Small fabrication shops can't find enough welders for short runs of frames and brackets. They need a six-axis collaborative robot arm that stands beside the welder, carries a torch along a long seam and is taught by hand. It must sense contact with a person and stop. It works among spatter and grinding dust, where an outside cable would burn or catch. If power fails, it must hold its pose.

The controller has its own cabinet, which supplies 48 V DC and CAN through an eight-pin M23 connector. The arm stands upright on an existing stand. At the tool there must be a teach button, a state light visible from all sides and an eight-pin M8 socket.

The maker builds special machines and does its own machining. Its lathe takes work up to 500 mm long, and money for tooling is short.

| Subject | Target or limit |
|---|---|
| Reach, shoulder axis to last wrist axis | 1,800 mm |
| Payload | 5 kg, centred up to 100 mm from the tool face, held continuously at full reach |
| Joint travel | ±300°; elbow ±140° |
| Joint speed | first three 100°/s; wrist 150°/s |
| Return to a taught point | within 0.2 mm |
| Diameter of each wrist joint | 100 mm at most |
| Mass | 35 kg at most, for a two-person lift |
| Emergency stop | drive power off and arm held within 0.5 s |
| Protection | IP54 |
| Stand | four M10 on Ø190; two Ø6 pins opposite each other on Ø167, in line with two bolts |
| Tool face | ISO 9409-1-50-4-M6 |
| Volume | 400 a year |
| Works cost | $9,000, without cabinet |

## Design

**Reach and weight**

1. **Lengths.** The upper arm is 870 mm, the forearm 820 and the last wrist offset 110, which makes 1,800. The tool face lies 113 from the J5 axis. With the wrist turned for the longest lever, the payload, 213 from that axis, hangs 870 + 820 + √(110² + 213²) = 1,930 mm from J2 and asks 5 × 9.81 × 1.93 = 95 N m. With the links' own weight I estimate 253 N m at J2, 104 at J3 and 13 at J4, to be confirmed by weighing.

2. **Wrist.** Three axes that meet in a point simplify the control, but need drives led through the forearm. I offset the axes and use three joints of one size, which serves the cost aim. They are Ø86. The elbow's joint size would be Ø118, over the limit.
   J4's output flange is 35 mm longer than the other two. When the wrist folds back and J5 turns, the edge of the J6 cap swings 76.4 mm out from the J5 axis. With three equal flanges it would run 76.4 + 42.3 − 110 = 8.7 mm into the forearm; with 12 mm more it would pass at 3.3 mm and crush a finger. The 35 mm leave 35 − 8.7 = 26.3 mm, above the 25 that ISO 13854 asks for a finger. The tool end, whose edge swings √(113² + 31²) = 117 mm out, would still meet the forearm, so the controller keeps it 25 mm off.
   The price is more twist on the forearm, as J5 sits 110 + 35 = 145 mm to its side. The payload, up to 145 + 213 = 358 mm out, and a wrist taken as 4 kg at 160 mm give 9.81 × (5 × 0.358 + 4 × 0.16) = 24 N m. Even if the tube were as narrow as its thin end throughout, with 2π × 41³ × 2 = 866,000 mm⁴, it would turn by only 24,000 × 663.5 / (26,000 × 866,000) = 0.0007 rad. That is 0.25 mm at the payload, and the same at each return to a taught point.

3. **Elbow.** A fork in one plane needs a notch in the upper arm to fold far. I set the forearm 129 mm to the side instead. The tubes pass with 129 − 57 − 46 = 26 mm between them, and the elbow travels ±160°. This gap and the wrist's can still trap a hand, so the contact test measures the clamping force in both against the limits of ISO/TS 15066.

**Drives that hold the load all day**

4. **Gears.** A planetary gear with 3 arcminutes of play would let the tool move 1.6 mm at 1,800 mm. I choose strain wave gears with crossed roller bearings. The flexspline is fixed and the circular spline drives the output, so the ratios are 121 and 101.

| Joint | Static need, N m | Rated / peak | Brake holds | Speed |
|---|---|---|---|---|
| J1 | none; it only accelerates | 280 / 450 | 387 | 119°/s |
| J2 | 253 | 280 / 450 | 387 | 119°/s |
| J3 | 104 | 126 / 217 | 169 | 143°/s |
| J4 to J6 | up to 13 | 14 / 36 | 30 | 180°/s |

   The large motor gives 3.2 × 120 × 0.75 = 288 N m, so the gear's 280 sets the rating. A large joint at the elbow would add 2.0 kg in gear and motor alone. That raises J2's load by 17 N m to 270, before its heavier housing. Hence three sizes. J1's bearing carries J2's load as a tilting moment, to be checked against the supplier's rating.

5. **Brakes.** Spring brakes close when power fails. Each holds at least 1.5 times the static load, yet, before friction, less than its gear's peak torque, which limits the shock of a stop on the teeth.

6. **One hollow stack.** Geared motors with solid shafts would leave no central passage. I put a frameless motor, gear, brake and encoders round a steel cable tube. Long screws clamp gear, bearing plate and motor carrier to a ledge in the housing. A shoulder and a retaining ring, on the shaft and again in the plate, hold the front bearing against 280 N of gear thrust.

**Feeling contact, and stopping**

7. **Two encoders a joint.** A torque sensor in every joint costs more. I compare motor current, motor angle and output angle. One count of the 19-bit output ring is 2π × 1,800 / 2^19 = 0.02 mm at full reach.

8. **Two safety rails.** One feeds the brake coils, the other the gate drivers. Each also enables the other's function, so losing either removes torque and closes every brake. The drives first slow the arm; hardware opens both rails after 0.3 s at most.

**Cables inside turning joints**

9. **Twist, not slip rings.** Six slip rings would use up cost and length. Seven harness sections link the inlet, the drive boards and the tool board, each twisting in one tube or passing through the upper arm. The bores are 18 mm, and 10 mm in the wrist. The six-way control plug measures 3.8 × 8.75, a diagonal of 9.5, so finished sections can be threaded. Ties at both ends keep pull off the plugs, with 50 mm of slack between them.

**Links that come apart**

10. **Seams.** Axial screws would need outside flanges. I use a spigot in a socket, with radial countersunk screws under a rubber band. Two unevenly spaced dowels allow one position only. At J3's peak the worst of the forearm seam's twelve M4 carries 4 × 217 / (12 × 0.081) = 890 N, about 100 MPa.

11. **Arm tubes.** The upper arm is aluminium tube, Ø114.3 × 3, bonded between a cast flare and a turned sleeve. J2's peak gives 450,000 / 28,400 = 16 MPa. Steel of that size would weigh 4.8 kg instead of 1.7. The forearm tapers from Ø92 to Ø84 over 663.5 mm, too long for the lathe, so it is rolled from 2 mm sheet and welded.

12. **Dust.** A lip seal runs on each output flange's journal, behind a 0.25 mm gap. Against wear the journal needs hard anodising, which isn't in the model yet and must be specified before release. Sealant closes the seams, foam gaskets the caps.

**Making 400 a year**

- Housings, foot, elbow and flare: A356, sand cast, machined and painted. Die casting saves metal and machining, but its dies don't suit this volume or tooling money.
- Output flanges, sleeves, bearing plates, carriers, large and medium rotor hubs, encoder bridges and tool flange: turned 6061, then drilled or milled as needed.
- Rotor shafts and cable tubes: turned 42CrMo4, ground on their working seats.
- Caps: moulded PC-ABS with draft. Bands: compression moulded NBR.
- Foot cover and foam harness guides: laser cut. Gaskets: die cut.
- Cable supports: turned acetal. Status ring: turned polycarbonate.
- Boards: FR4, reflowed.
- Bought: gears, motors, brakes, encoders, bearings, seals, connectors and fasteners.

**Assembly and service**

1. Bond the stator into its carrier. Set the shaft with its front bearing into the bearing plate, bond on the magnet ring, then add carrier and rear bearing.
2. Slide motor and gear into the housing from the output end and screw them down. Fit output seal, flange and cable tube.
3. From the rear, fit brake, encoder rings, bridge and drive board. Set the joint's zero with a pinned bar while the output flange's dowel slots are still open.
4. Bond both arm tubes in a jig that centres and clocks their ends.
5. Build up from the foot. Thread and tie each harness section before closing its seam.
6. Fit bands, gaskets and caps, then calibrate.

For service, three screws free a cap and give access to board, encoders and brake. A joint comes out at its seams.

**Check**

| Target | Verdict |
|---|---|
| Reach | Met: 1,800 mm |
| Payload held continuously | To be confirmed by weighing, and by a heat run at full reach, as J2's motor then gives off about 26 W in a closed joint: the estimated loads stay within the ratings, at J4 by only 14 against 13 N m |
| Travel | Met: ±360°, elbow ±160°; the controller keeps the links off each other, the stand and the floor, and the harness's life in twisting is to be tested |
| Speed | Met by the drives: 119, 119 and 143°/s; wrist 180°/s. Missed when stretched out: the controller keeps the tool under 1.5 m/s, which with the payload's centre at 1.93 m holds J1 and J2 to about 45°/s, and at 820 + √(110² + 213²) = 1,060 mm J3 to about 81°/s |
| Return within 0.2 mm | To be tested |
| Contact sensing | To be tested |
| Wrist diameter | Met: 86 mm |
| Mass | Met by estimate: about 31 kg, above my 27 kg budget; to be weighed |
| Stop in 0.5 s | Not shown yet: the rails open after 0.3 s at most, which leaves the brakes 0.2 s to close and hold; to be tested with the cabinet |
| Pose held without power | Met on brake ratings; to be tested |
| IP54 | To be tested |
| No outside cable on the arm | Met; the torch's own lead is the user's |
| Stand, tool face, supply | Met: the given patterns, M23 inlet, 48 V and CAN |
| Button, light, M8 socket | All fitted; the light's visibility from all sides and guiding the arm by hand are to be tested |
| 400 a year | Processes chosen for it; capacity to be confirmed |
| Lathe limit | Met: neither long tube is turned |
| Cost and tooling | Not costed: bought parts and machining times must be added up against the $9,000 before release; three joint sizes, sand castings and the rolled forearm keep cost and tooling down, while the moulds for caps and bands count against them |

Some points stay open: there are no hard stops, so travel depends on the controller. If that fails, the arm can crush someone, so a safety-rated travel limit in the cabinet opens both safety rails by itself. Both angles of a joint reach it through one reader, one board and one CAN pair; whether that suffices for its rating must still be checked. J2 and J4 have only about 10% and 7% of their rated torque in hand; if the weighed loads exceed it, the joint needs a stronger gear, and J2 above 288 N m a stronger motor too, or the links beyond it less weight. During a static discharge the CAN suppressors stand briefly above the transceivers' lasting 60 V, which needs a discharge test. Spatter can mark caps and bands, but both can be replaced from outside.

The arm's release waits until the travel limit is proven and its rating confirmed, the clamping forces are measured and within their limits, the weighed loads are within the ratings, the discharge test and all tests named in the table are passed, the journals' hard anodising is specified, the works cost is added up, and until the buyer has answered: is it enough that a joint reaches 100°/s only while the tool is within 1.5 / 1.75 = 0.86 m of its axis?

design.py (build123d, millimetres) builds the pieces and their assembly, and ends with product, the parts list, where each made piece names the folder of its shop programs. Its other words: bodies: what moves as one, the first standing still; joins: how the copies of a body hold; joints: a tree, each at 0 in the pose drawn; couples: gears, screws, belts and cables; cables: drawn only; order: each copy with the way it comes from, and how far; show: about six seconds of the product at work; stands: false if it is held, hung or bolted down; mounted: what a wall, door or bench holds; yearly: how many are made in a year; spec: the ratings, loads, sizes and flows of such a product; drives: what moves each axis; tools: tool points with their payload. Part 1 of 4:

FILE: design.py
"""Six-axis collaborative welding arm, 1800 mm reach, 5 kg payload."""

import functools
import math
from dataclasses import dataclass, replace

from build123d import *


# Links and pose
UPPER_ARM = 870  # J2 to J3
FOREARM = 820  # J3 to J4
ELBOW_RISE = 52  # the forearm's axis beyond the J3 seam
UPPER_ARM_LEAN = 15  # back from upright
FOREARM_RISE = 20  # above level
WRIST_RISE = 21  # the J5 axis above level
TOOL_TILT = 15  # about J5, toward the front

# Fits and edges
SLIP = 0.04  # off the shaft of a pilot
FINE_SLIP = 0.01  # off the pilots that centre wave generator and encoder, which are turned fine, g5
SPIGOT_SLIP = 0.1  # off the spigots between the links, H8/f8
RIM_PLAY = 0.3  # off a rim that another pilot centres
BOND = 0.05  # round a seat that takes retaining compound
THIN_BOND = 0.02  # round the front bearing, which centres the wave generator
EPOXY = 0.8  # round the sleeves in the arm tubes; it takes up the tubes' tolerance, while a jig centres the sleeves and clocks them by their dowel slots
BEARING_GRIP = 0.01  # on the ground seats of a rotor shaft, k5
RUBBER_GRIP = 0.2  # by which bands and lip seals press on their seats
RUNNING_GAP = 0.5  # between a housing and its output flange
LEAD = 0.5  # lead-in chamfer
LIP_LEAD = (0.5, 1.4)  # the cone of 20 degrees that leads a shaft into a lip seal: its step and length
NOSE_LEAD = 1.5  # leads the output seal into a housing; the output flange follows it with a cone that thickens its neck
EDGE = 0.3  # broken edge
SEAM_EDGE = 1  # chamfer on each side of a joint's seam
BAND_LIP = 1  # keeps a band in its groove
BAND_PROUD = 0.3

# Metric screws; all that go into metal take medium threadlocker
PITCH = {2: 0.4, 2.5: 0.45, 3: 0.5, 4: 0.7, 5: 0.8, 6: 1, 8: 0.75, 10: 0.75}  # M8 and M10 are the fine threads of button and socket
TAP_DRILL = {2: 1.6, 2.5: 2.05, 3: 2.5, 4: 3.3, 5: 4.2, 6: 5, 8: 7.2, 10: 9.2}
CLEAR = {2: 2.4, 2.5: 2.9, 3: 3.4, 4: 4.5, 5: 5.5, 10: 11}
CAP_HEAD = {2: (3.8, 1.5), 2.5: (4.5, 2), 3: (5.5, 2.5), 4: (7, 3), 5: (8.5, 4)}  # ISO 4762: head, key
SUNK_HEAD = {3: (6.72, 2), 4: (8.96, 2.5), 5: (11.2, 3)}  # ISO 10642: head, key
SET_KEY = {2: 0.9, 2.5: 1.3}  # ISO 4026
SUNK_BELOW = 0.25  # countersunk heads and dowels under the floor of the band's groove
SEAM_DOWEL, SEAM_DOWEL_THREAD, SEAM_DOWEL_ANGLES = 4, 2.5, (0, 90)  # unevenly spaced, so that a seam closes in one position only
DOWEL_GRIP, DOWEL_VENT = 0.03, 2.5  # a seam's dowels are pressed into the spigot, down to a step over a vent
DOWEL_SLOT = (5, 4.02)  # in the socket, along the axis and across: the dowels only clock a seam, and its shoulder alone sets its length


@dataclass(frozen=True)
class Seam:
    """A spigot in a socket, clocked by two radial dowels and held by radial countersunk screws. Flange sealant closes the shoulder, a black band the screws."""

    name: str
    d: float
    rim: float  # from the seam to the band
    band: float
    groove: float
    spigot: float
    bore: float  # inside the spigot
    screw: float
    screw_length: float
    screws: int
    dowel_length: float = 8

    screws_at = property(lambda s: s.rim + s.band / 2)
    depth = property(lambda s: s.rim + s.band + BAND_LIP)
    spigot_length = property(lambda s: s.depth - RUNNING_GAP)
    heads_r = property(lambda s: s.d / 2 - s.groove - SUNK_BELOW)
    dowel_depth = property(lambda s: s.spigot / 2 - s.heads_r + s.dowel_length)  # in the spigot


LARGE_SEAM = Seam("Large", d=150, rim=5.5, band=12, groove=1.5, spigot=138, bore=122, screw=5, screw_length=12, screws=16)
MEDIUM_SEAM = Seam("Medium", d=115, rim=4.5, band=11, groove=1.5, spigot=104, bore=91, screw=4, screw_length=10, screws=12)
FOREARM_SEAM = Seam("Forearm", d=92, rim=4.5, band=11, groove=1.5, spigot=81, bore=68, screw=4, screw_length=10, screws=12)
SMALL_SEAM = Seam("Small", d=84, rim=4.5, band=8, groove=1, spigot=76, bore=65, screw=3, screw_length=8, screws=8, dowel_length=6)

# What all joints have in common. A joint's z runs from the output to the cap, its x out of the side port.
SEAL_WIDTH = 4
SEAL_LIP = 1.5  # the land between seal and front bearing
OUTPUT_SEAL_HIGH, SEAL_STOP, SEAL_LAND = 4, 0.5, 3  # the output seal's section, the step that it stops on, and the wall behind it
WEB_PLAY, SPLINE_PILOT = 0.25, 3  # the narrow gap in front of the output seal keeps grinding dust from its lip
RETAINER, RETAINER_WIDE, RETAINER_GROOVE, RETAINER_DEEP = 0.8, 1.8, 0.9, 0.5  # one on the shaft and one in the bore hold the rotor both ways against the gear's thrust, 280 N at most
RETAINER_LAND = 1.1  # of the bore, beyond its groove
PLATE_FLANGE, PLATE_SPIGOT = 3, 1.2  # the spigot centres the bearing plate in the flexspline itself
PILOT = 2  # depth of a centring recess
WINDING_GAP = 1
SPRING_ROOM = 1.5  # working height of the wave washer
WAVE_STOCK = 0.3
BRAKE_FLANGE, BRAKE_DISC, BRAKE_ARMATURE, BRAKE_GAP, BRAKE_COVER = 1.5, 2, 1.5, 0.1, 0.8
CARRIER_STEP = 1.5  # centres the encoder bridge
LEAD_SLOT = 10
HUB_FLANGE = 1.5
SHAFT_STUB = 4  # in front of the seal
DOWEL, DOWEL_LENGTH, DOWEL_SUNK, DOWEL_ANGLE = 3, 10, 5, 90
ZERO_HOLE, ZERO_DEPTH, ZERO_ANGLE = 3, 4, 270  # a setting bar, with one pin here and one in a dowel slot of the output flange, gives the joint its zero
RING_THICK, RING_GAP, RING_LIP = 2.5, 1.5, 0.5  # encoder rings, their distance from the reader's board, and the lip that stops on the cable tube
SET_SCREW_ANGLES = (135, 225)  # on the low side of the cap's seam, where a key reaches them
READER_SCREW, READER_SCREW_LENGTH, READER_NUT = 2, 5, (4, 0.6)  # from above, into press nuts in the reader
READER_HEAD, TRACK_RIM, HEAD_ANGLES = (3, 3, 0.9), 0.5, (30, 90)  # a track is as wide as its heads and lies so far inside its ring's rim; the heads of motor and output ring
BRIDGE_PLATE = 5
GUARD_GAP = 1  # between the motor ring and the closed wall of the bridge round it
RIBBON_SLOT, RIBBON_SLOT_IN, RIBBON_SLOT_CORNER, RIBBON_ANGLE = 8, 4, 2, 228  # lets the reader's ribbon out, above the reader; its plug passes inside the wall
LEG_START = 60  # the bridge's three legs, the brake screws and the cap's pillars start at this angle
BRIDGE_ANGLES, BOARD_ANGLES = (72, 168, 288), (48, 192, 312)  # uneven, so that bridge and board fit in one position only
BOARD, SPACER = 1.6, 4
GAP_PAD, GAP_PAD_R = (12, 42, 5), 25.5  # under the power transistors, drawn at its free thickness
PILLAR, PILLAR_AF, PILLAR_STUD, PILLAR_SPOT, PILLAR_SUNK, PILLAR_NOTCH = 3, 5.5, 6, 8.5, 1, 8
TUBE_WALL, TUBE_COLLAR = 1, (0.75, 1)  # the cable tube is steel, hardened and ground; its collar, so much proud and so long, stops on the output flange
TUBE_TRACK = 4  # the tube seal's track, plunge ground to h8 and Ra 0.4, ends so far inside the rotor shaft
SUPPORT_FOOT, SUPPORT_RIM, SUPPORT_FLOAT = 1, 1.5, 0.1
THICK_WIRE, THIN_WIRE, CONTROL_CABLE, WIRE_GAP = 3, 1.6, 2.4, 0.2  # the harness: 14 and 20 AWG, and two cables with three cores of 26 AWG each; all finely stranded, for torsion
HARNESS_HIGH, PILLAR_BYPASS, BEND = 2.6, 5.5, 3 * THICK_WIRE  # the harness above a board and beside a pillar, and its bends
TIE_WIDE, TIE_THICK, TIE_HOLE, TIE_HEAD = 2.5, 1, 3.2, (4.7, 3.6, 5)
MOUNT_BOSS, MOUNT_FLOOR, MOUNT_BAR, MOUNT_TIE = 7, 1.5, (4, 7.5, 5), 7  # a screw-on tie mount: the boss for its screw, the bar that the wires lie on, and the tie's distance from the screw
MOUNT_SCREW, MOUNT_SCREW_LENGTH, MOUNT_NUT = 3, 6, (5.5, 2.4)
POST_R = 28  # on the J3 output flange, a pillar carries the tie mount
GUIDE, GUIDE_GRIP, GUIDE_HOLE, GUIDE_AT = 10, 1, 12, 0.5  # a foam disc halfway along each arm tube keeps the harness from whipping
# The sockets under a drive board hang on the low side of the cap's seam, where a finger reaches them
SOCKET_ANGLES = {"thermistor": 92, "motor": 120, "brake": 150, "encoder": 210, "port control": 240, "port": 268}
MOTOR_ANGLE = SOCKET_ANGLES["motor"]
CAP_WALL, CAP_FLOOR, CAP_WELL, CAP_SCREW, CAP_DRAFT, CAP_LAND = 2.4, 2, 6.4, 6, 1.5, 1.5
CAP_RIM, CAP_LIP, CAP_LIP_DEEP, CAP_PLAY = 3, 1.2, 3, 0.15  # the housing's rim, and the cap's lip inside it, which takes a push from the side
GASKET, GASKET_SQUEEZED = 2.5, 1.7  # foam, drawn at its free thickness
PORT_CONE = (9, 2)  # the port narrows to its spigot's bore between these depths under the shoulder
SEAT_LENGTH = 10  # of flexspline flange and outer ring in the housing's seat
CAST_FILLET = 3


@dataclass(frozen=True)
class Connector:
    """A keyed header with its plug. Each harness plug passes through the cable tube that its section runs in."""

    what: str
    header: tuple  # depth, width and height
    plug: tuple  # depth and width
    mated: float
    pitch: float
    latch: float  # its thickness; 0 where the plug holds by friction
    finish: str
    grams: float
    holes: tuple = ()  # the larger ones in the board, each along, across and its diameter, under the upright and under the angled header
    angled_holes: tuple = ()

    stroke = property(lambda k: 2 * k.header[2] / 3)


def jst_gh(ways):
    return Connector(f"JST GH connector, {ways} ways, 1 A", (4.2, 1.25 * ways + 3.25, 4.2), (3.8, 1.25 * ways + 1.25), 7.3, 1.25, 0, "ivory plastic", 0.2)


def jst_sh(ways):
    return Connector(f"JST SH connector, {ways} ways, 1 A", (2.9, ways + 2, 4.3), (2.8, ways + 1), 6.3, 1, 0, "ivory plastic", 0.2)


XT30 = Connector("AMASS XT30 connector, 2 ways, 15 A, 30 A peak", (5.3, 10.3, 10), (5.2, 10.2), 17, 5, 0, "yellow plastic", 1.5,
                 holes=((0, -2.5, 1.8), (0, 2.5, 1.8)), angled_holes=((-4, -2.5, 1.9), (-4, 2.5, 1.9)))
MEGA_FIT = Connector("Molex Mega-Fit connector, 6 ways, 23 A each", (12.6, 17.8, 14.8), (11.8, 17.2), 24, 5.7, 2.5, "black plastic", 5,
                     holes=(*[(row, column, 1.8) for row in (-2.85, 2.85) for column in (-5.7, 0, 5.7)], (5.6, 8.2, 1.8)))
MICRO_FIT = Connector("Molex Micro-Fit 3.0 connector, 3 ways, 8.5 A each", (4.4, 12.7, 9.9), (4, 9.9), 17.6, 3, 2, "ivory plastic", 1)
NANO_FIT = Connector("Molex Nano-Fit connector, 2 ways, 8 A each", (5, 6, 8.5), (4, 5.2), 17, 2.5, 1.8, "black plastic", 0.6, angled_holes=((5.3, -1.25, 1.7), (5.3, 1.25, 1.7)))
CONTROL = jst_gh(6)
CONTROL_INSET = 6  # of the control header on top of a board, from its rim


@dataclass(frozen=True)
class Core:
    """Bearings, brake, encoders and board, which joints of several sizes share. Heights count from the motor carrier's back."""

    name: str
    front_bearing: tuple  # bore, outside, width, type
    rear_bearing: tuple
    encoder_bearing: tuple
    seal: float
    tube_seal: tuple  # outside and width; it keeps the gear's grease out of the rotor shaft
    shaft_bore: float
    brake_seat: float
    brake_flats: float
    ring_seat: float
    cam_circle: float
    cam_screw: float
    cam_screw_length: float
    cam_screws: int
    screw: float  # of brake, bridge and board
    brake_d: float
    brake_high: float
    brake_circle: float
    brake_screw_length: float
    brake_torque: float
    motor_ring_d: float
    output_ring_d: float
    set_screw: tuple
    tube: float
    bridge_d: float
    bridge_high: float
    bridge_flat: float  # three flats leave room for the plugs
    leg_flat: float  # beside the brake they leave three legs, between which the leads pass
    bridge_circle: float
    bridge_screw_length: float
    bridge_sunk: float
    cooled: bool  # by a gap pad on the bridge
    board_d: float
    board_hole: float
    board_screw_length: float
    spacer_d: float
    notch_circle: float  # where the cap's pillars pass the board
    socket_r: float  # of the sockets under the board
    motor_plug: Connector
    port_plug: Connector  # for the 48 V through the side port
    bore_plug: Connector  # for the 48 V through the cable tube
    fed_by: str  # which of the two brings it; the other takes it on to the next joint
    plug_r: float  # where the wires from the bore enter that plug
    plugs_y: tuple  # of that plug and of the control plug beside it
    tie_r: float
    tie_holes: float  # their distance

    bridge_bore = property(lambda c: c.brake_d + 1)
    guard_bore = property(lambda c: c.motor_ring_d + 2 * GUARD_GAP)
    brake_sunk = property(lambda c: c.screw)  # its screws' heads lie flush
    z_board = property(lambda c: c.bridge_high + SPACER)
    z_plate = property(lambda c: c.bridge_high - BRIDGE_PLATE)
    z_reader = property(lambda c: c.z_plate - BOARD)
    z_track = property(lambda c: c.z_reader - RING_GAP)
    z_output_ring = property(lambda c: c.z_track - RING_THICK)
    z_shaft_end = property(lambda c: c.z_output_ring - RUNNING_GAP)
    z_motor_ring = property(lambda c: c.brake_high + RUNNING_GAP)
    z_hub = property(lambda c: c.bridge_high - RUNNING_GAP)
    z_bearing = property(lambda c: c.z_hub - c.encoder_bearing[2])


ARM_CORE = Core(
    "Arm", front_bearing=(40, 52, 7, 6808), rear_bearing=(30, 42, 7, 6806), encoder_bearing=(25, 32, 4, 6705), seal=47, tube_seal=(26, 4), shaft_bore=22, brake_seat=29.5, brake_flats=27, ring_seat=26,
    cam_circle=33, cam_screw=3, cam_screw_length=10, cam_screws=6, screw=3, brake_d=72, brake_high=19, brake_circle=64, brake_screw_length=25, brake_torque=3.2,
    motor_ring_d=56, output_ring_d=44, set_screw=(2.5, 4), tube=20, bridge_d=90, bridge_high=34.5, bridge_flat=32, leg_flat=32, bridge_circle=82, bridge_screw_length=35, bridge_sunk=6, cooled=True,
    board_d=104, board_hole=23, board_screw_length=12, spacer_d=6, notch_circle=100, socket_r=43,
    motor_plug=MEGA_FIT, port_plug=XT30, bore_plug=XT30, fed_by="bore", plug_r=25, plugs_y=(-2.6, 12), tie_r=17, tie_holes=16)
ELBOW_CORE = replace(ARM_CORE, name="Elbow", brake_torque=1.4, bore_plug=NANO_FIT, fed_by="port")  # lighter brake springs for the smaller gear; its board fuses the thinner wires to the wrist
WRIST_CORE = Core(
    "Wrist", front_bearing=(25, 37, 7, 6805), rear_bearing=(17, 26, 5, 6803), encoder_bearing=(15, 21, 4, 6702), seal=32, tube_seal=(16, 3), shaft_bore=13, brake_seat=16.8, brake_flats=15.5, ring_seat=15,
    cam_circle=20.5, cam_screw=2, cam_screw_length=8, cam_screws=4, screw=2.5, brake_d=44, brake_high=10, brake_circle=38, brake_screw_length=12, brake_torque=0.3,
    motor_ring_d=39, output_ring_d=29, set_screw=(2, 3), tube=12, bridge_d=57, bridge_high=24.5, bridge_flat=22, leg_flat=19.5, bridge_circle=50, bridge_screw_length=30, bridge_sunk=0, cooled=False,
    board_d=73, board_hole=14, board_screw_length=10, spacer_d=5, notch_circle=69, socket_r=30.5,
    motor_plug=MICRO_FIT, port_plug=NANO_FIT, bore_plug=NANO_FIT, fed_by="port", plug_r=14.5, plugs_y=(-2.6, 7.4), tie_r=11, tie_holes=12)


@dataclass(frozen=True)
class Frame:
    """One size of joint. Heights count from the axis of the side port."""

    name: str
    seam: Seam
    core: Core
    barrel: float
    nose: float
    shoulder: float  # of the side port
    blend: float
    cap_seam: float
    cap_slope: float
    cap_top: float
    cap_taper: float
    cap_corner: tuple  # its width, and its height on the far and on the port side
    cap_circle: float
    scallop: float  # how far the cap's screw wells run out toward the rim
    wall: float
    journal: float  # on which the output seal runs
    ledge_bore: float
    ledge: float
    web: float
    gear_size: int  # hat-type strain wave unit
    ratio: int
    gear_d: float
    gear_length: float
    gear_circle: float
    gear_screws: int
    gear_screw_length: float
    flex_flange: float
    race: float
    teeth_d: float
    spline_d: float
    spline_length: float
    spline_circle: float
    spline_screws: int
    spline_screw_length: float
    stator: float  # frameless motor
    stack: float
    overhang: float
    stator_bore: float
    stator_rim: float
    slots: int
    rotor_bore: float
    lead: float
    leads: int  # to a phase
    hub_seat: float  # 0 where the magnet ring sits on the shaft itself
    collar: float  # from the front bearing to the magnet ring
    carrier_d: float
    carrier_flange: float
    cap_pillar: float  # stands on the housing's ledge
    neck: float = 0  # lengthens the output flange
    post: bool = False  # for a tie mount, on the output flange

    nose_bore = property(lambda j: j.journal + 2 * OUTPUT_SEAL_HIGH)
    mouth = property(lambda j: j.barrel - 2 * CAP_RIM)
    z_seam = property(lambda j: j.z_web - j.neck - j.seam.depth)
    z_web = property(lambda j: j.nose - RUNNING_GAP)
    z_disc = property(lambda j: j.z_web + j.web / 2)
    z_output_seal = property(lambda j: j.z_disc + RUNNING_GAP + SEAL_WIDTH)
    z_spline = property(lambda j: j.z_web + j.web)
    z_ring = property(lambda j: j.z_spline + j.spline_length)
    z_gear = property(lambda j: j.z_spline + j.gear_length)
    z_shaft = property(lambda j: j.z_gear - SHAFT_STUB)
    z_carrier = property(lambda j: j.z_gear + PLATE_FLANGE)
    z_ledge = property(lambda j: j.z_carrier + j.carrier_flange)
    z_pillar = property(lambda j: j.z_ledge + j.ledge - PILLAR_SUNK)
    z_mouth = property(lambda j: math.floor(j.cap_seam - j.barrel / 2 * tan(j.cap_slope) - CAP_LIP_DEEP - 1))
    z_lip = property(lambda j: j.z_gear - PLATE_SPIGOT + SEAL_WIDTH)
    z_front = property(lambda j: j.z_lip + SEAL_LIP)
    z_collar = property(lambda j: j.z_front + j.core.front_bearing[2])
    z_plate_hub = property(lambda j: j.z_collar + RETAINER_GROOVE + RETAINER_LAND)
    z_stack = property(lambda j: j.z_collar + j.collar)
    z_wall = property(lambda j: j.z_stack + j.stack + j.overhang + WINDING_GAP)
    z_rear = property(lambda j: j.z_wall + LEAD)
    z_back = property(lambda j: j.z_rear + j.core.rear_bearing[2] + SPRING_ROOM)
    z_step = property(lambda j: j.z_back - CARRIER_STEP)
    z_motor_ring = property(lambda j: j.z_back + j.core.z_motor_ring)
    z_shaft_end = property(lambda j: j.z_back + j.core.z_shaft_end)
    z_output_ring = property(lambda j: j.z_back + j.core.z_output_ring)
    z_tube_end = property(lambda j: j.z_back + j.core.z_hub - RING_LIP)
    z_board = property(lambda j: j.z_back + j.core.z_board)
    z_boss = property(lambda j: j.z_pillar + j.cap_pillar)


LARGE = Frame(
    "Large", LARGE_SEAM, ARM_CORE, barrel=152, nose=-77, shoulder=84, blend=5,
    cap_seam=53, cap_slope=20, cap_top=91, cap_taper=5, cap_corner=(14, 15, 4), cap_circle=124, scallop=0,
    wall=4.5, journal=136, ledge_bore=117, ledge=11, web=8,
    gear_size=32, ratio=120, gear_d=142, gear_length=42, gear_circle=132, gear_screws=12, gear_screw_length=45, flex_flange=3.6, race=116, teeth_d=82,
    spline_d=110, spline_length=14, spline_circle=100, spline_screws=16, spline_screw_length=30,
    stator=100, stack=20, overhang=6, stator_bore=75, stator_rim=2.5, slots=24, rotor_bore=62, lead=2.2, leads=2, hub_seat=35, collar=4.2, carrier_d=106, carrier_flange=4, cap_pillar=90)
MEDIUM = Frame(
    "Medium", MEDIUM_SEAM, ELBOW_CORE, barrel=118, nose=-60, shoulder=63, blend=3,
    cap_seam=42, cap_slope=20, cap_top=79, cap_taper=3, cap_corner=(7, 8, 6), cap_circle=ELBOW_CORE.notch_circle, scallop=8,
    wall=4, journal=104, ledge_bore=92, ledge=10, web=6,
    gear_size=25, ratio=120, gear_d=110, gear_length=34, gear_circle=102, gear_screws=12, gear_screw_length=40, flex_flange=3.3, race=90, teeth_d=64,
    spline_d=85, spline_length=10, spline_circle=77, spline_screws=16, spline_screw_length=25,
    stator=85, stack=13, overhang=5.5, stator_bore=63, stator_rim=2.2, slots=18, rotor_bore=51, lead=2, leads=2, hub_seat=35, collar=4.2, carrier_d=90.5, carrier_flange=4, cap_pillar=75, post=True)
SMALL = Frame(
    "Small", SMALL_SEAM, WRIST_CORE, barrel=86, nose=-46, shoulder=50, blend=5,
    cap_seam=32, cap_slope=23, cap_top=67, cap_taper=2.5, cap_corner=(5, 5, 7), cap_circle=WRIST_CORE.notch_circle, scallop=8,
    wall=4, journal=71, ledge_bore=57, ledge=8.5, web=5,
    gear_size=14, ratio=100, gear_d=70, gear_length=23.5, gear_circle=64, gear_screws=8, gear_screw_length=30, flex_flange=2.4, race=54, teeth_d=36,
    spline_d=50, spline_length=7, spline_circle=44, spline_screws=8, spline_screw_length=18,
    stator=50, stack=14, overhang=4, stator_bore=35, stator_rim=1.6, slots=18, rotor_bore=26, lead=1.4, leads=1, hub_seat=0, collar=6.7, carrier_d=55.5, carrier_flange=3, cap_pillar=65)
LONG = replace(SMALL, name="Long", neck=35)  # at J4, so that the edge of the J6 cap stays a finger's 25 off the forearm in every pose
# Each variant: what it comes from, and the parts that it doesn't share with that
VARIANTS = {LONG: (SMALL, ("output flange",)), ELBOW_CORE: (ARM_CORE, ("brake body", "brake armature", "brake disc", "drive board", "bore socket", "bore plug"))}
AIR_GAP = 0.6
FLEX_WALL = 0.8  # the teeth are not drawn
CAM_FLOOR = 4

# Foot
FOOT_D, FOOT_RIM, FOOT_BLEND, FOOT_BLEND_R, FOOT_HIGH = 162, 27, 47, 50, 62
FOOT_BORE, FOOT_BORE_TOP = 134, 52
FOOT_DRAFT, FOOT_STEP = 1.5, 0.3
BOLT, BOLT_CIRCLE, BOLT_WELL, BOLT_SEAT = 10, 190, 21, 15  # the wells take an ISO 7089 washer
LUG_WIDE, LUG_HIGH, LUG_ROUND, LUG_BLEND, LUG_START = 30, 50, 9, 18, 45
PIN, PIN_SLOT, PIN_CIRCLE, PIN_DEPTH = 6, 8, 167, 8  # a hole and a radial slot, so that the stand's pins may be 1 out
COVER_D, COVER, COVER_RECESS, COVER_CIRCLE, COVER_SCREW, COVER_SCREW_LENGTH = 154, 1.5, 5, 145, 3, 8
PAD_FACE, PAD_ROUND = 82, 5  # the two pads: their faces from the axis, and their corners
INLET_Z, INLET_PAD, INLET_HOLE, INLET_FLANGE, INLET_SPACING, INLET_SCREW, INLET_SCREW_LENGTH = 28, 34, 20, (26, 3), 19.8, 3, 8  # M23 flange connector
INLET_DEPTH = 16
COVER_MOUNT = 35  # the tie mount on the cover, from the axis toward the inlet
EARTH_Z, EARTH_PAD, EARTH_SCREW, EARTH_SCREW_LENGTH, EARTH_WASHER = 28, 16, 5, 12, (5.3, 10, 1)

# Upper arm: cold-drawn tube with its bore within 0.2, bonded between the flare and a sleeve
UPPER_TUBE, UPPER_WALL = 114.3, 3
FLARE_START, FLARE_END, FLARE_R = 22, 122, 100
FLARE_LAG = 5  # the bore narrows later than the outside
LAP, SLEEVE_WALL = 30, 3

# Forearm: a cone rolled from sheet and seam welded, as the lathe is too short for it
FOREARM_WALL = 2  # the weld is dressed inside, and both ends are sized on a mandrel

# Elbow: sections through the bend, each from its throat (x, z) to its heel (x, z), and its width
ELBOW_SHOULDER = 76.5
ELBOW_SKIN = [(57.7, 1.2, -56.5, 22, 114.5), (58.5, 2.6, -48, 50, 113), (60, 4, -28, 77, 110), (63, 5.2, 2, 93, 105), (68, 5.8, 38, 98.5, 97)]
ELBOW_WALLS = [(11, 6, 8), (9, 4.5, 5.5), (8, 4.5, 4.5), (8, 4.5, 5.5), (10, 5.5, 8)]  # at throat, heel and flanks

# Tool flange: ISO 9409-1-50-4-M6
TOOL_D, TOOL_BODY, TOOL_EDGE, TOOL_LENGTH = 81, 46, 3, 53
TOOL_BOSS, TOOL_RECESS, TOOL_RECESS_DEPTH, TOOL_CIRCLE, TOOL_SCREW, TOOL_THREAD, TOOL_PIN, TOOL_PIN_DEPTH = 63, 31.5, 6, 50, 6, 9, 6, 8
STATUS_D, STATUS_SEAT, STATUS_WIDE = 85, 80, 7
LIGHT_HOLE, LIGHT_HOLES = 5.5, 6
TOOL_FLOOR, TOOL_PILLAR = 37, 30  # puts the lamps level with their holes
TOOL_BOARD_D, TOOL_BOARD_CIRCLE, TOOL_SOCKET_R, TOOL_SOCKET_Y = 62, 52, 17, 5.5
TOOL_NOTCH, TOOL_NOTCH_R = 5, 29  # the leads of button and socket come up through the board's rim
TOOL_PLUG_ANGLE, TOOL_PLUG_R, TOOL_TIE_R = 140, 9, 3  # the harness makes a loose loop, and comes in level through a tie
TOOL_LOOP = (-9, -7)  # the middle of that loop
FITTINGS_Z = 27  # button and socket, below the seam
BUTTON_ANGLE, BUTTON_FLAT, BUTTON_FLAT_WIDE, BUTTON_THREAD = 42, 37.5, 24, 8
SOCKET_ANGLE, SOCKET_FLAT, SOCKET_FLAT_WIDE, SOCKET_THREAD = 270, 39, 16, 10
FITTING_LENGTH, FITTING_THREAD = 12, 8  # behind the flat

UP, DOWN = (Align.CENTER, Align.CENTER, Align.MIN), (Align.CENTER, Align.CENTER, Align.MAX)
ROUNDNESS = 1e-4  # keeps the long axis of a round loft section in its plane of symmetry
OUTWARD = (Align.MIN, Align.CENTER, Align.MIN)


def sin(degrees):
    return math.sin(math.radians(degrees))


def cos(degrees):
    return math.cos(math.radians(degrees))


def tan(degrees):
    return math.tan(math.radians(degrees))


def section(*corners):
    """Half section of a round piece, from corners (r, z) or (r, z, chamfer)."""
    points = []
    for before, corner, after in zip(corners[-1:] + corners[:-1], corners, corners[1:] + corners[:1]):
        here = Vector(corner[:2])
        points += [here + (Vector(other[:2]) - here).normalized() * corner[2] for other in (before, after)] if len(corner) > 2 else [here]
    with BuildSketch(Plane.XZ) as sketch:
        with BuildLine():
            Polyline(*points, close=True)
        make_face()
    return sketch.sketch


def ring_section(bore, outside, low, high, edge=EDGE):
    return section((bore / 2, low, edge), (outside / 2, low, edge), (outside / 2, high, edge), (bore / 2, high, edge))


def circle_of(diameter, count, z=0, start=0):
    """Places on a bolt circle."""
    return [Rot(Z=start + 360 * k / count) * Pos(diameter / 2, 0, z) for k in range(count)]


def radial(r, z, angle):
    """A place on a round wall, with its z pointing outward."""
    return Rot(Z=angle) * Pos(r, 0, z) * Rot(Y=90)


def blind_thread(size, depth):
    """What a blind tapped hole takes away, from z = 0 down."""
    with BuildPart() as hole:
        Cylinder(size / 2, depth, align=DOWN)
        Cylinder(TAP_DRILL[size] / 2, depth + 3 * PITCH[size], align=DOWN)
    return hole.part


FLIP = Rot(X=180)


# ---------------------------------------------------------------- seams


def revolve_alone(sketch):
    with BuildPart() as part:
        revolve(sketch, Axis.Z)
    return part.part


def seam_places(s, r):
    """The radial screws of a seam that lies on z = 0 with its spigot pointing up."""
    return [radial(r, s.screws_at, 360 * (k + 0.5) / s.screws) for k in range(s.screws)]


def seam_dowel_places(s, r):
    return [radial(r, s.screws_at, angle) for angle in SEAM_DOWEL_ANGLES]


def socket_corners(s, z, edge):
    """The outside of a socket whose mouth is at z, up to the lip behind the band."""
    r, floor = s.d / 2, s.d / 2 - s.groove
    return ((s.spigot / 2, z, LEAD), (r, z, edge), (r, z + s.rim), (floor, z + s.rim), (floor, z + s.rim + s.band), (r, z + s.rim + s.band))


def spigot_corners(s, z):
    """The outside of a spigot whose shoulder is at z, and its end."""
    r = (s.spigot - SPIGOT_SLIP) / 2
    return ((s.d / 2, z, SEAM_EDGE), (r, z), (r, z + s.spigot_length, SEAM_EDGE))


def socket_holes(s):
    sink, clear, through = SUNK_HEAD[s.screw][0] / 2 + SUNK_BELOW, CLEAR[s.screw] / 2, (s.spigot - s.d) / 2
    countersunk = revolve_alone(section((0, 0.1), (sink + 0.1, 0.1), (clear, clear - sink), (clear, through), (0, through)))
    with BuildPart() as holes:
        with Locations(*seam_places(s, s.d / 2 - s.groove)):
            add(countersunk)
        with BuildSketch(*[Plane(at) for at in seam_dowel_places(s, s.d / 2)]):
            SlotOverall(*DOWEL_SLOT)
        extrude(amount=through - 1)
    return holes.part


def spigot_holes(s):
    with BuildPart() as holes:
        with Locations(*seam_places(s, s.spigot / 2)):
            Cylinder(s.screw / 2, (s.spigot - s.bore) / 2 + 1, align=DOWN)
        with Locations(*seam_dowel_places(s, s.spigot / 2)):
            Cylinder((SEAM_DOWEL - DOWEL_GRIP) / 2, s.dowel_depth, align=DOWN)
            Cylinder(SEAM_DOWEL / 2 - 0.1, s.dowel_depth + 0.5, align=DOWN)
            Cylinder(DOWEL_VENT / 2, (s.spigot - s.bore) / 2 + 1, align=DOWN)
    return holes.part


def band_section(s):
    floor, r, low, high = s.d / 2 - s.groove - RUBBER_GRIP, s.d / 2 + BAND_PROUD, s.rim + 0.05, s.rim + s.band - 0.05
    return section((floor, low), (r, low, EDGE), (r, high, EDGE), (floor, high))


def make_band(s):
    with BuildPart() as part:
        revolve(band_section(s), Axis.Z)
    return part.part


# ---------------------------------------------------------------- housings and caps


def port_plane(j):
    """The seam of the side port, with z pointing out of it."""
    return Plane((j.shoulder, 0, 0), x_dir=(0, 0, 1), z_dir=(1, 0, 0))


def cap_plane(j, lift=0):
    return Plane((0, 0, j.cap_seam), x_dir=(cos(j.cap_slope), 0, sin(j.cap_slope)), z_dir=(-sin(j.cap_slope), 0, cos(j.cap_slope))).offset(lift)


def housing_skin(j, stock=0):
    """Barrel and side port, blended, and cut off at nose, cap seam and shoulder."""
    with BuildPart() as skin:
        Cylinder(j.barrel / 2, 2 * j.barrel, rotation=(0, 0, 180))
        with BuildSketch(Plane.YZ):
            Circle(j.seam.d / 2)
        extrude(amount=j.shoulder + stock)
        fillet([e for e in skin.edges() if e.geom_type not in (GeomType.LINE, GeomType.CIRCLE)], j.blend)
        split(bisect_by=Plane.XY.offset(j.nose - stock), keep=Keep.TOP)
        split(bisect_by=cap_plane(j, stock), keep=Keep.BOTTOM)
    return skin.part


def port_room(j, beyond=1):
    """Its floor stays behind the seat of the output seal."""
    s, wide = j.seam, j.seam.d / 2 - j.wall
    bore = revolve_alone(section((0, -j.shoulder), (wide, -j.shoulder), (wide, -PORT_CONE[0]), (s.bore / 2, -PORT_CONE[1]), (s.bore / 2, s.spigot_length + beyond), (0, s.spigot_length + beyond)))
    with BuildPart() as room:
        with Locations(port_plane(j)):
            add(bore)
        split(bisect_by=Plane.XY.offset(j.z_output_seal + SEAL_LAND), keep=Keep.TOP)
    return room.part


def ledge_section(j):
    """The ring inside the barrel that seats the gear; it bridges the side port."""
    inner, outer, low, high = j.barrel / 2 - j.wall, j.barrel / 2 - 0.5, j.z_gear - SEAT_LENGTH, j.z_ledge + j.ledge
    return section(
        (j.gear_d / 2, low), (outer, low), (outer, high + CAST_FILLET / 2), (inner + 0.5, high + CAST_FILLET / 2), (inner - 1, high),
        (j.ledge_bore / 2, high), (j.ledge_bore / 2, j.z_ledge), (j.gear_d / 2, j.z_ledge))


def gear_places(j, z):
    return circle_of(j.gear_circle, j.gear_screws, z, 180 / j.gear_screws)


def dowel_place(j, z):
    return Rot(Z=DOWEL_ANGLE) * Pos(j.gear_circle / 2, 0, z)


def zero_place(j):
    return radial(j.barrel / 2, j.z_ledge + j.ledge / 2, ZERO_ANGLE)


def pillar_places(j, z):
    return circle_of(j.cap_circle, 3, z, LEG_START)


def mount_place(j):
    """For a tie mount on the ledge, in the window of the side port."""
    return Pos(j.cap_circle / 2, 0, j.z_ledge + j.ledge)


def nose_corners(j):
    """The seat of the output seal, and the way into the gear's seat."""
    r, pilot, seat = j.nose_bore / 2, j.gear_d / 2, j.z_gear - SEAT_LENGTH
    way_in = r - SEAL_STOP
    return (
        (r + NOSE_LEAD, j.nose), (r, j.nose + NOSE_LEAD), (r, j.z_output_seal), (way_in, j.z_output_seal), (way_in, seat),
        (pilot, seat, EDGE) if way_in - pilot > 1 else (pilot, seat + way_in - pilot), (pilot, j.z_ledge))


def make_housing(j):
    s = j.seam
    with BuildPart() as part:
        add(housing_skin(j))
        with Locations(port_plane(j)):  # spigot, and the chamfer of its shoulder
            add(revolve_alone(section((0, -1), (s.spigot / 2, -1), (s.spigot / 2, 0), *spigot_corners(s, 0)[1:], (0, s.spigot_length))))
            add(revolve_alone(section((s.d / 2 - SEAM_EDGE - 1, 1), (s.d / 2 + 0.2, -SEAM_EDGE - 0.2), (s.d / 2 + 0.2, 1))), mode=Mode.SUBTRACT)
        Cylinder(j.barrel / 2 - j.wall, 2 * j.barrel, rotation=(0, 0, 180), mode=Mode.SUBTRACT)
        add(port_room(j), mode=Mode.SUBTRACT)
        revolve(ledge_section(j), Axis.Z)
        revolve(section((0, j.nose), *nose_corners(j), (0, j.z_ledge)), Axis.Z, mode=Mode.SUBTRACT)
        with Locations((0, 0, j.z_mouth)):  # bored for the cap's lip
            Cylinder(j.mouth / 2, j.barrel, rotation=(0, 0, 180), align=UP, mode=Mode.SUBTRACT)
        with Locations(*gear_places(j, j.z_ledge)):
            Cylinder(s.screw / 2, j.ledge + CAST_FILLET, align=UP, mode=Mode.SUBTRACT)
        with Locations(*pillar_places(j, j.z_pillar)):
            Cylinder(PILLAR_SPOT / 2, PILLAR_SUNK + CAST_FILLET, align=UP, mode=Mode.SUBTRACT)
            Cylinder(PILLAR / 2, j.ledge - PILLAR_SUNK, align=DOWN, mode=Mode.SUBTRACT)
        with Locations(mount_place(j)):
            Cylinder(MOUNT_SCREW / 2, j.ledge, align=DOWN, mode=Mode.SUBTRACT)
        with Locations(zero_place(j)):
            Cylinder(ZERO_HOLE / 2, ZERO_DEPTH, align=DOWN, mode=Mode.SUBTRACT)
            Cylinder(ZERO_HOLE / 2 - 0.1, ZERO_DEPTH + 0.5, align=DOWN, mode=Mode.SUBTRACT)
        with Locations(dowel_place(j, j.z_ledge)):
            Cylinder(DOWEL / 2, DOWEL_SUNK, align=UP, mode=Mode.SUBTRACT)
            Cylinder(DOWEL / 2 - 0.1, DOWEL_SUNK + 0.5, align=UP, mode=Mode.SUBTRACT)
        with Locations(port_plane(j)):
            add(spigot_holes(s), mode=Mode.SUBTRACT)
    return part.part


def slanted_circle(r, far, near):
    """The outline of radius r about z that is `far` high at -x and `near` high at +x."""
    slope = math.degrees(math.atan2(near - far, 2 * r))
    with BuildSketch(Plane((0, 0, (far + near) / 2), x_dir=(cos(slope), 0, sin(slope)), z_dir=(-sin(slope), 0, cos(slope)))) as sketch:
        Ellipse(r / cos(slope) + ROUNDNESS, r)
    return sketch.sketch.face()


def seam_circle(j, r, above):
    """An outline that is parallel to the cap's seam, and so far above the cap's rim."""
    z, drop = j.cap_seam + GASKET_SQUEEZED / cos(j.cap_slope) + above, r * tan(j.cap_slope)
    return slanted_circle(r, z - drop, z + drop)


def cap_crown(j, inset=0):
    """The outlines of the cap's rounded crown, or with an inset of the room under it."""
    r, top = j.barrel / 2 - inset - j.cap_taper, j.cap_top - inset
    wide, far, near = (size - inset / 2 for size in j.cap_corner)
    return [slanted_circle(r - wide * (1 - cos(a)), top - far * (1 - sin(a)), top - near * (1 - sin(a))) for a in (10, 30, 50, 70, 90)]


def cap_lip(j):
    """The outer radius of the cap's lip, and its length under the cap's rim."""
    return j.mouth / 2 - CAP_PLAY, GASKET_SQUEEZED / cos(j.cap_slope) + CAP_LIP_DEEP


def cap_body(j):
    """The cap's outer form: a tapered wall on the slanted seam, and a rounded crown."""
    crown = cap_crown(j)
    with BuildPart() as body:
        loft([seam_circle(j, j.barrel / 2, 0), seam_circle(j, j.barrel / 2, CAP_LAND), crown[0]], ruled=True)
        loft(crown)
    return body.part


def cap_spigot(j):
    """The outer form of the cap's lip, with draft and lead-in."""
    r, long = cap_lip(j)
    with BuildPart() as spigot:
        loft([seam_circle(j, r - 0.4, -long), seam_circle(j, r - 0.06, 1 - long), seam_circle(j, r, 0)], ruled=True)
    return spigot.part


def cap_wells(j):
    """The wells for the cap's screw heads, and the holes under them."""
    with BuildPart() as wells:
        with BuildSketch(*[Plane(at) for at in pillar_places(j, j.z_boss + CAP_FLOOR)]):
            with Locations((j.scallop / 2, 0)):
                SlotOverall(CAP_WELL + j.scallop, CAP_WELL) if j.scallop else Circle(CAP_WELL / 2)
        extrude(amount=j.cap_top - j.z_boss, taper=-CAP_DRAFT)
        with Locations(*pillar_places(j, j.z_boss)):
            Cylinder(CLEAR[PILLAR] / 2, CAP_FLOOR, align=UP)
    return wells.part


def cap_bosses(j):
    wide = CAP_WELL + 2 * CAP_FLOOR - 0.6
    with BuildPart() as bosses:
        with BuildSketch(*[Plane(at) for at in pillar_places(j, j.z_boss)]):
            with Locations((j.scallop / 2, 0)):
                SlotOverall(wide + j.scallop, wide) if j.scallop else Circle(wide / 2)
        extrude(amount=j.cap_top - j.z_boss, taper=-CAP_DRAFT)
    return bosses.part


def cap_room(j):
    (r, long), crown = cap_lip(j), cap_crown(j, CAP_WALL)
    with BuildPart() as room:
        loft([seam_circle(j, r - CAP_LIP + 0.1, -long - 0.5), seam_circle(j, r - CAP_LIP, 0.5), crown[0]], ruled=True)
        loft(crown)
        add(cap_bosses(j), mode=Mode.SUBTRACT)
    return room.part


def make_cap(j):
    with BuildPart() as part:
        add(cap_body(j))
        add(cap_spigot(j))
        add(cap_room(j), mode=Mode.SUBTRACT)
        add(cap_wells(j), mode=Mode.SUBTRACT)
    return part.part


def gasket_radii(j):
    """Half axes of the gasket's outline and of its hole."""
    return [(d / 2 / cos(j.cap_slope), d / 2) for d in (j.barrel, j.mouth)]


def make_gasket(j):
    outside, inside = gasket_radii(j)
    with BuildPart() as part:
        with BuildSketch():
            Ellipse(*outside)
            Ellipse(*inside, mode=Mode.SUBTRACT)
        extrude(amount=GASKET)
    return part.part


# ---------------------------------------------------------------- turned pieces of a joint


def inner_ring_d(bearing):
    return round(bearing[0] + 0.32 * (bearing[1] - bearing[0]), 1)


def spline_places(j, z):
    return circle_of(j.spline_circle, j.spline_screws, z, 180 / j.spline_screws)


def brake_places(c, z):
    return circle_of(c.brake_circle, 3, z, LEG_START)


def cam_places(c, z):
    return circle_of(c.cam_circle, c.cam_screws, z)


def leg_places(c, z, angles):
    return [Rot(Z=angle) * Pos(c.bridge_circle / 2, 0, z) for angle in angles]


def reader_places(c, z):
    return circle_of(c.motor_ring_d - READER_NUT[0], 3, z, LEG_START)


def output_flange_section(j):
    s, r, journal, bore = j.seam, j.nose_bore / 2 - WEB_PLAY, j.journal / 2, j.core.tube / 2
    top, (step, cone) = j.z_spline + SPLINE_PILOT, LIP_LEAD
    return section(
        *socket_corners(s, j.z_seam, SEAM_EDGE), (s.d / 2, j.z_web), (r + NOSE_LEAD, j.z_web), (r, j.z_web + NOSE_LEAD), (r, j.z_disc, EDGE), (journal, j.z_disc), (journal, top - cone), (journal - step, top),
        (j.spline_d / 2, top, LEAD), (j.spline_d / 2, j.z_spline), (bore, j.z_spline, EDGE), (bore, j.z_web, EDGE), (s.spigot / 2, j.z_web, SEAM_EDGE))


def post_place(j):
    return Pos(POST_R, 0, j.z_web) * FLIP


def make_output_flange(j):
    """Flange sealant under it and on its screws keeps the gear's grease from the harness."""
    with BuildPart() as part:
        revolve(output_flange_section(j), Axis.Z)
        with Locations(*spline_places(j, j.z_web)):
            Cylinder(CLEAR[j.seam.screw] / 2, j.web, align=UP, mode=Mode.SUBTRACT)
        with Locations((0, 0, j.z_seam)):
            add(socket_holes(j.seam), mode=Mode.SUBTRACT)
        if j.post:
            with Locations(post_place(j)):
                Hole(PILLAR / 2, j.web)
    return part.part


def bore_groove(j):
    """For the ring behind the front bearing: its two heights, and the radius of its floor."""
    return j.z_collar, j.z_collar + RETAINER_GROOVE, j.core.front_bearing[1] / 2 + RETAINER_DEEP


def bearing_plate_section(j):
    c, r, pilot, spigot, face = j.core, (j.gear_d - RIM_PLAY) / 2, (j.stator + BOND - SLIP) / 2, (j.race - FINE_SLIP) / 2, j.z_gear - PLATE_SPIGOT
    seat, lip, hub = (c.front_bearing[1] + THIN_BOND) / 2, c.seal / 2 - 1, c.front_bearing[1] / 2 + 3
    low, high, floor = bore_groove(j)
    return section(
        (c.seal / 2, face, LEAD), (spigot, face, EDGE), (spigot, j.z_gear), (r, j.z_gear, EDGE), (r, j.z_carrier, EDGE), (pilot, j.z_carrier), (pilot, j.z_carrier + PILOT, LEAD), (hub, j.z_carrier + PILOT),
        (hub, j.z_plate_hub, EDGE), (seat, j.z_plate_hub, EDGE), (seat, high), (floor, high), (floor, low), (seat, low), (seat, j.z_front), (lip, j.z_front), (lip, j.z_lip), (c.seal / 2, j.z_lip))


def flange_holes(j, z, thick):
    """Holes for the gear's screws and for the dowel."""
    with BuildPart() as holes:
        with Locations(*gear_places(j, z)):
            Cylinder(CLEAR[j.seam.screw] / 2, thick, align=UP)
        with Locations(dowel_place(j, z)):
            Cylinder(DOWEL / 2 + 0.1, thick, align=UP)
    return holes.part


def make_bearing_plate(j):
    with BuildPart() as part:
        revolve(bearing_plate_section(j), Axis.Z)
        add(flange_holes(j, j.z_gear, PLATE_FLANGE), mode=Mode.SUBTRACT)
    return part.part


def motor_carrier_section(j):
    c, r, seat, barrel, boss = j.core, (j.gear_d - RIM_PLAY) / 2, (j.stator + BOND) / 2, j.carrier_d / 2, (j.core.bridge_bore - SLIP) / 2
    room, rear = j.stator / 2 - j.stator_rim + 0.7, (c.rear_bearing[1] + 0.02) / 2  # the rear bearing's outer ring slides
    return section(
        (seat, j.z_carrier, LEAD), (r, j.z_carrier, EDGE), (r, j.z_ledge, LEAD), (barrel, j.z_ledge), (barrel, j.z_step, EDGE), (boss, j.z_step), (boss, j.z_back, EDGE),
        (rear, j.z_back, LEAD), (rear, j.z_wall, EDGE), (room, j.z_wall), (room, j.z_stack + j.stack), (seat, j.z_stack + j.stack))


def lead_slot(j):
    """Radius of the centre of the slot's inner end, and the height of its floor."""
    return min(j.core.socket_r, j.stator / 2 - j.stator_rim) - 1, j.z_wall - 3


def bridge_thread(c):
    return c.bridge_screw_length - (c.bridge_high + CARRIER_STEP - c.bridge_sunk) + 1.5 * PITCH[c.screw]


def make_motor_carrier(j):
    r, floor = lead_slot(j)
    with BuildPart() as part:
        revolve(motor_carrier_section(j), Axis.Z)
        add(flange_holes(j, j.z_carrier, j.carrier_flange), mode=Mode.SUBTRACT)
        with Locations(*brake_places(j.core, j.z_back)):
            Cylinder(j.core.screw / 2, j.z_back - j.z_wall, align=DOWN, mode=Mode.SUBTRACT)
        with Locations(*leg_places(j.core, j.z_step, BRIDGE_ANGLES)):
            add(blind_thread(j.core.screw, bridge_thread(j.core)), mode=Mode.SUBTRACT)
        with BuildSketch(Plane(Rot(Z=MOTOR_ANGLE) * Pos(r + j.stator / 4, 0, floor))):  # way out for the motor's leads
            SlotCenterToCenter(j.stator / 2, LEAD_SLOT)
        extrude(amount=j.z_back - floor, mode=Mode.SUBTRACT)
    return part.part


def retainer_groove(j):
    """Its two heights, and the radius of its floor."""
    return j.z_front - RETAINER_GROOVE, j.z_front, j.core.front_bearing[0] / 2 - RETAINER_DEEP


def cam_thread(c):
    return c.cam_screw_length - CAM_FLOOR + 1

def rotor_shaft_section(j):
    c, end = j.core, j.z_shaft_end
    (front, collar), (rear, shoulder) = (((bearing[0] + BEARING_GRIP) / 2, inner_ring_d(bearing) / 2) for bearing in (c.front_bearing, c.rear_bearing))
    (low, high, floor), (seal, seal_width) = retainer_groove(j), c.tube_seal
    seat, seat_from = ((j.hub_seat or j.rotor_bore) - BOND) / 2, j.z_stack - (HUB_FLANGE if j.hub_seat else 0)
    seat_to, brake, ring = j.z_stack + j.stack + 1, c.brake_seat / 2, (c.ring_seat - SLIP) / 2
    return section(
        (c.shaft_bore / 2, j.z_shaft + seal_width), (seal / 2, j.z_shaft + seal_width), (seal / 2, j.z_shaft, EDGE), (front, j.z_shaft, LEAD),
        (front, low), (floor, low), (floor, high), (front, high), (front, j.z_collar), (collar, j.z_collar), (collar, seat_from), (seat, seat_from), (seat, j.z_stack + j.stack),
        (shoulder, seat_to), (shoulder, j.z_rear), (rear, j.z_rear), (rear, j.z_back - 1), (brake, j.z_back), (brake, j.z_motor_ring), (ring, j.z_motor_ring), (ring, end, EDGE), (c.shaft_bore / 2, end))


def make_rotor_shaft(j):
    c = j.core
    with BuildPart() as part:
        revolve(rotor_shaft_section(j), Axis.Z)
        with Locations(*circle_of(c.brake_flats, 2, j.z_back)):  # two flats drive the brake disc
            Box(c.brake_seat, c.brake_seat, c.bridge_high, align=OUTWARD, mode=Mode.SUBTRACT)
        with Locations(*[at * FLIP for at in cam_places(c, j.z_shaft)]):
            add(blind_thread(c.cam_screw, cam_thread(c)), mode=Mode.SUBTRACT)
    return part.part


def rotor_hub_section(j):
    low, high, r = j.z_stack - HUB_FLANGE, j.z_stack + j.stack, (j.rotor_bore - BOND) / 2
    return section((j.hub_seat / 2, low, LEAD), (r + 2, low, EDGE), (r + 2, j.z_stack), (r, j.z_stack), (r, high, LEAD), (j.hub_seat / 2, high, EDGE))


def make_rotor_hub(j):
    with BuildPart() as part:
        revolve(rotor_hub_section(j), Axis.Z)
    return part.part


def tube_track_end(j):
    return j.z_shaft + TUBE_TRACK


def cable_tube_section(j):
    c, end, (step, cone), high = j.core, j.z_tube_end, LIP_LEAD, tube_track_end(j)
    r, bore, seat, body = c.tube / 2, c.tube / 2 - TUBE_WALL, (c.tube - BOND) / 2, (c.tube - SLIP) / 2
    collar, back = r + TUBE_COLLAR[0], j.z_spline + TUBE_COLLAR[1]
    return section(
        (bore, j.z_web, EDGE), (seat, j.z_web, EDGE), (seat, j.z_spline), (collar, j.z_spline), (collar, back), (r, back), (r, high), (body, high + 1),
        (body, end - cone), (body - step, end), (bore, end, EDGE))


def make_cable_tube(j):
    with BuildPart() as part:
        revolve(cable_tube_section(j), Axis.Z)
    return part.part


def cable_support_section(c):
    """A bush that is shut in between bridge and drive board, and leads the wires over a soft edge. It ends flush with the board, under the plugs' way."""
    r, bore, body, foot = (c.board_hole - SUPPORT_FLOAT) / 2, c.tube / 2 - TUBE_WALL, c.board_hole / 2 + SUPPORT_RIM, c.encoder_bearing[1] / 2 + SUPPORT_RIM
    return section(
        (bore, -SPACER, EDGE), (foot, -SPACER), (foot, SUPPORT_FOOT - SPACER), (body, SUPPORT_FOOT - SPACER), (body, -SUPPORT_FLOAT), (r, -SUPPORT_FLOAT), (r, BOARD, EDGE), (bore, BOARD, SUPPORT_RIM))


def make_cable_support(c):
    with BuildPart() as part:
        revolve(cable_support_section(c), Axis.Z)
    return part.part


def bridge_flats(c):
    """What the three flats take away."""
    with BuildPart() as flats:
        for flat, top in ((c.bridge_flat, c.bridge_high), (c.leg_flat, c.z_motor_ring)):
            with Locations(*circle_of(2 * flat, 3, -CARRIER_STEP)):
                Box(c.bridge_d, c.bridge_d, top + CARRIER_STEP, align=OUTWARD)
    return flats.part


def encoder_bridge_section(c):
    seat, bore, r = (c.encoder_bearing[1] + FINE_SLIP) / 2, c.bridge_bore / 2, c.bridge_d / 2  # the bearing's outer ring slides
    guard = c.guard_bore / 2
    return section((seat, c.z_plate, LEAD), (guard, c.z_plate), (guard, c.z_motor_ring, LEAD), (bore, c.z_motor_ring), (bore, -CARRIER_STEP, EDGE), (r, -CARRIER_STEP, EDGE), (r, c.bridge_high), (seat, c.bridge_high))


def board_thread(c):
    return c.board_screw_length - BOARD - SPACER + 1.5 * PITCH[c.screw]


def ribbon_slot(c):
    """The middle of the slot's inner end, on its floor; it runs out along x."""
    return Rot(Z=RIBBON_ANGLE) * Pos(c.guard_bore / 2 - RIBBON_SLOT_IN, 0, c.z_reader)


def make_encoder_bridge(c):
    """It stands over the brake, shuts the turning rings off from all leads, and centres the reader and the output ring's bearing in one turned piece.
    It carries the drive board, and leads its heat into the motor carrier."""
    with BuildPart() as part:
        revolve(encoder_bridge_section(c), Axis.Z)
        add(bridge_flats(c), mode=Mode.SUBTRACT)
        with Locations(*leg_places(c, c.bridge_high, BRIDGE_ANGLES)):
            CounterBoreHole(CLEAR[c.screw] / 2, CAP_HEAD[c.screw][0] / 2 + 0.25, c.bridge_sunk) if c.bridge_sunk else Hole(CLEAR[c.screw] / 2)
        with Locations(*leg_places(c, c.bridge_high, BOARD_ANGLES)):
            add(blind_thread(c.screw, board_thread(c)), mode=Mode.SUBTRACT)
        with Locations(*reader_places(c, c.bridge_high)):
            CounterBoreHole(CLEAR[READER_SCREW] / 2, CAP_HEAD[READER_SCREW][0] / 2 + 0.25, READER_SCREW)
        with BuildSketch(Plane(ribbon_slot(c))):
            RectangleRounded(c.bridge_d / 2, RIBBON_SLOT, RIBBON_SLOT_CORNER, align=(Align.MIN, Align.CENTER))
        extrude(amount=BOARD + BRIDGE_PLATE, mode=Mode.SUBTRACT)
    return part.part


def tie_holes(c, tie=None):
    """On a board, where the harness is tied down in front of its plugs."""
    return [(tie or Pos(c.tie_r, 0)) * Pos(0, side * c.tie_holes / 2) for side in (1, -1)]


def notched_disc(d, wide, notches):
    """A board's outline; each notch runs out from a place along its x."""
    with BuildSketch() as sketch:
        Circle(d / 2)
        with Locations(*[at * Pos(wide / 2, 0) for at in notches]):
            SlotCenterToCenter(wide, wide, mode=Mode.SUBTRACT)
    return sketch.sketch


def header_holes(sockets):
    with BuildPart() as holes:
        for k, at in sockets.values():
            upright = way(at)[2]
            for along, across, size in k.holes if upright else k.angled_holes:
                with Locations(Pos(point(at, *((along, across, 0) if upright else (0, across, along)))[:2])):
                    Cylinder(size / 2, BOARD, align=UP)
    return holes.part


def drive_board_outline(c):
    return notched_disc(c.board_d, PILLAR_NOTCH, circle_of(c.notch_circle, 3, 0, LEG_START))


def make_drive_board(c):
    with BuildPart() as part:
        extrude(drive_board_outline(c), amount=BOARD)
        Hole(c.board_hole / 2)
        with Locations(*leg_places(c, 0, BOARD_ANGLES)):
            Hole(c.screw / 2 + 0.1)
        with Locations(*tie_holes(c)):
            Hole(TIE_HOLE / 2)
        add(header_holes(board_sockets(c)), mode=Mode.SUBTRACT)
    return part.part


# ---------------------------------------------------------------- foot


def foot_neck_section(stock=0):
    rim, neck = FOOT_D / 2 - FOOT_RIM * tan(FOOT_DRAFT) - FOOT_STEP, lambda z: (LARGE_SEAM.d / 2 + (FOOT_HIGH - z) * tan(FOOT_DRAFT), z)
    with BuildSketch(Plane.XZ) as sketch:
        with BuildLine():
            Polyline(neck(FOOT_BLEND), neck(FOOT_HIGH + stock), (0, FOOT_HIGH + stock), (0, FOOT_RIM), (rim, FOOT_RIM))
            RadiusArc((rim, FOOT_RIM), neck(FOOT_BLEND), FOOT_BLEND_R)
        make_face()
    return sketch.sketch


def lug_places(diameter, z=0):
    return circle_of(diameter, 4, z, LUG_START)


def foot_plinth(stock=0):
    """The round rim, blended out into the four lugs."""
    with BuildPart() as plinth:
        for z in (-stock, FOOT_RIM):
            draft = z * tan(FOOT_DRAFT)
            with BuildSketch(Plane.XY.offset(z)) as outline:
                Circle(FOOT_D / 2 - draft)
                with PolarLocations(0, 2, LUG_START, 180):
                    SlotCenterToCenter(BOLT_CIRCLE, LUG_WIDE - 2 * draft)
                fillet([v for v in outline.vertices() if Vector(v).length < BOLT_CIRCLE / 2 and abs(v.Y) > 1], LUG_BLEND + draft)
        loft(ruled=True)
    return plinth.part


def foot_lug():
    """The top of one bolt lug, along +x: drafted, and rounded all along its top edge."""
    wide = LUG_WIDE - 2 * (FOOT_RIM * tan(FOOT_DRAFT) + FOOT_STEP)
    tip, inner = (BOLT_CIRCLE + wide) / 2, FOOT_BORE / 2 - wide / 2
    with BuildPart() as lug:
        with BuildSketch(Plane.XY.offset(FOOT_RIM)):
            with Locations(((tip + inner) / 2, 0)):
                SlotOverall(tip - inner, wide)
        extrude(amount=LUG_HIGH - FOOT_RIM, taper=FOOT_DRAFT)
        fillet(faces().sort_by(Axis.Z)[-1].edges(), LUG_ROUND)
    return lug.part


def foot_pad(wide, z, stock=0):
    """A drafted pad along +x, for a fitting at height z."""
    with BuildPart() as pad:
        with BuildSketch(Plane.YZ.offset(FOOT_BORE / 2)):
            Trapezoid(wide + 2, z + wide / 2 + stock, 90 - FOOT_DRAFT, align=(Align.CENTER, Align.MIN))
            fillet(vertices().group_by(Axis.Y)[-1], PAD_ROUND)
        extrude(amount=PAD_FACE + stock - FOOT_BORE / 2)
    return Pos(0, 0, -stock) * pad.part


def foot_skin(stock=0):
    with BuildPart() as skin:
        add(foot_plinth(stock))
        revolve(foot_neck_section(stock), Axis.Z)
        with PolarLocations(0, 4, LUG_START):
            add(foot_lug())
        add(foot_pad(EARTH_PAD, EARTH_Z, stock))
        add(Rot(Z=90) * foot_pad(INLET_PAD, INLET_Z, stock))
    return skin.part


def foot_room_section(beyond=1):
    s, top = LARGE_SEAM, FOOT_HIGH + LARGE_SEAM.spigot_length + beyond
    return section((0, -beyond), (FOOT_BORE / 2, -beyond), (FOOT_BORE / 2, FOOT_BORE_TOP), (s.bore / 2, FOOT_HIGH - PORT_CONE[1]), (s.bore / 2, top), (0, top))


INLET = radial(PAD_FACE, INLET_Z, 90)
EARTH = radial(PAD_FACE, EARTH_Z, 0)
INLET_SCREWS = [INLET * at for at in GridLocations(INLET_SPACING, INLET_SPACING, 2, 2).local_locations]
PIN_PLACES = circle_of(PIN_CIRCLE, 2, 0, LUG_START)
FOOT_SEAM = Pos(0, 0, FOOT_HIGH) * Rot(Z=90)
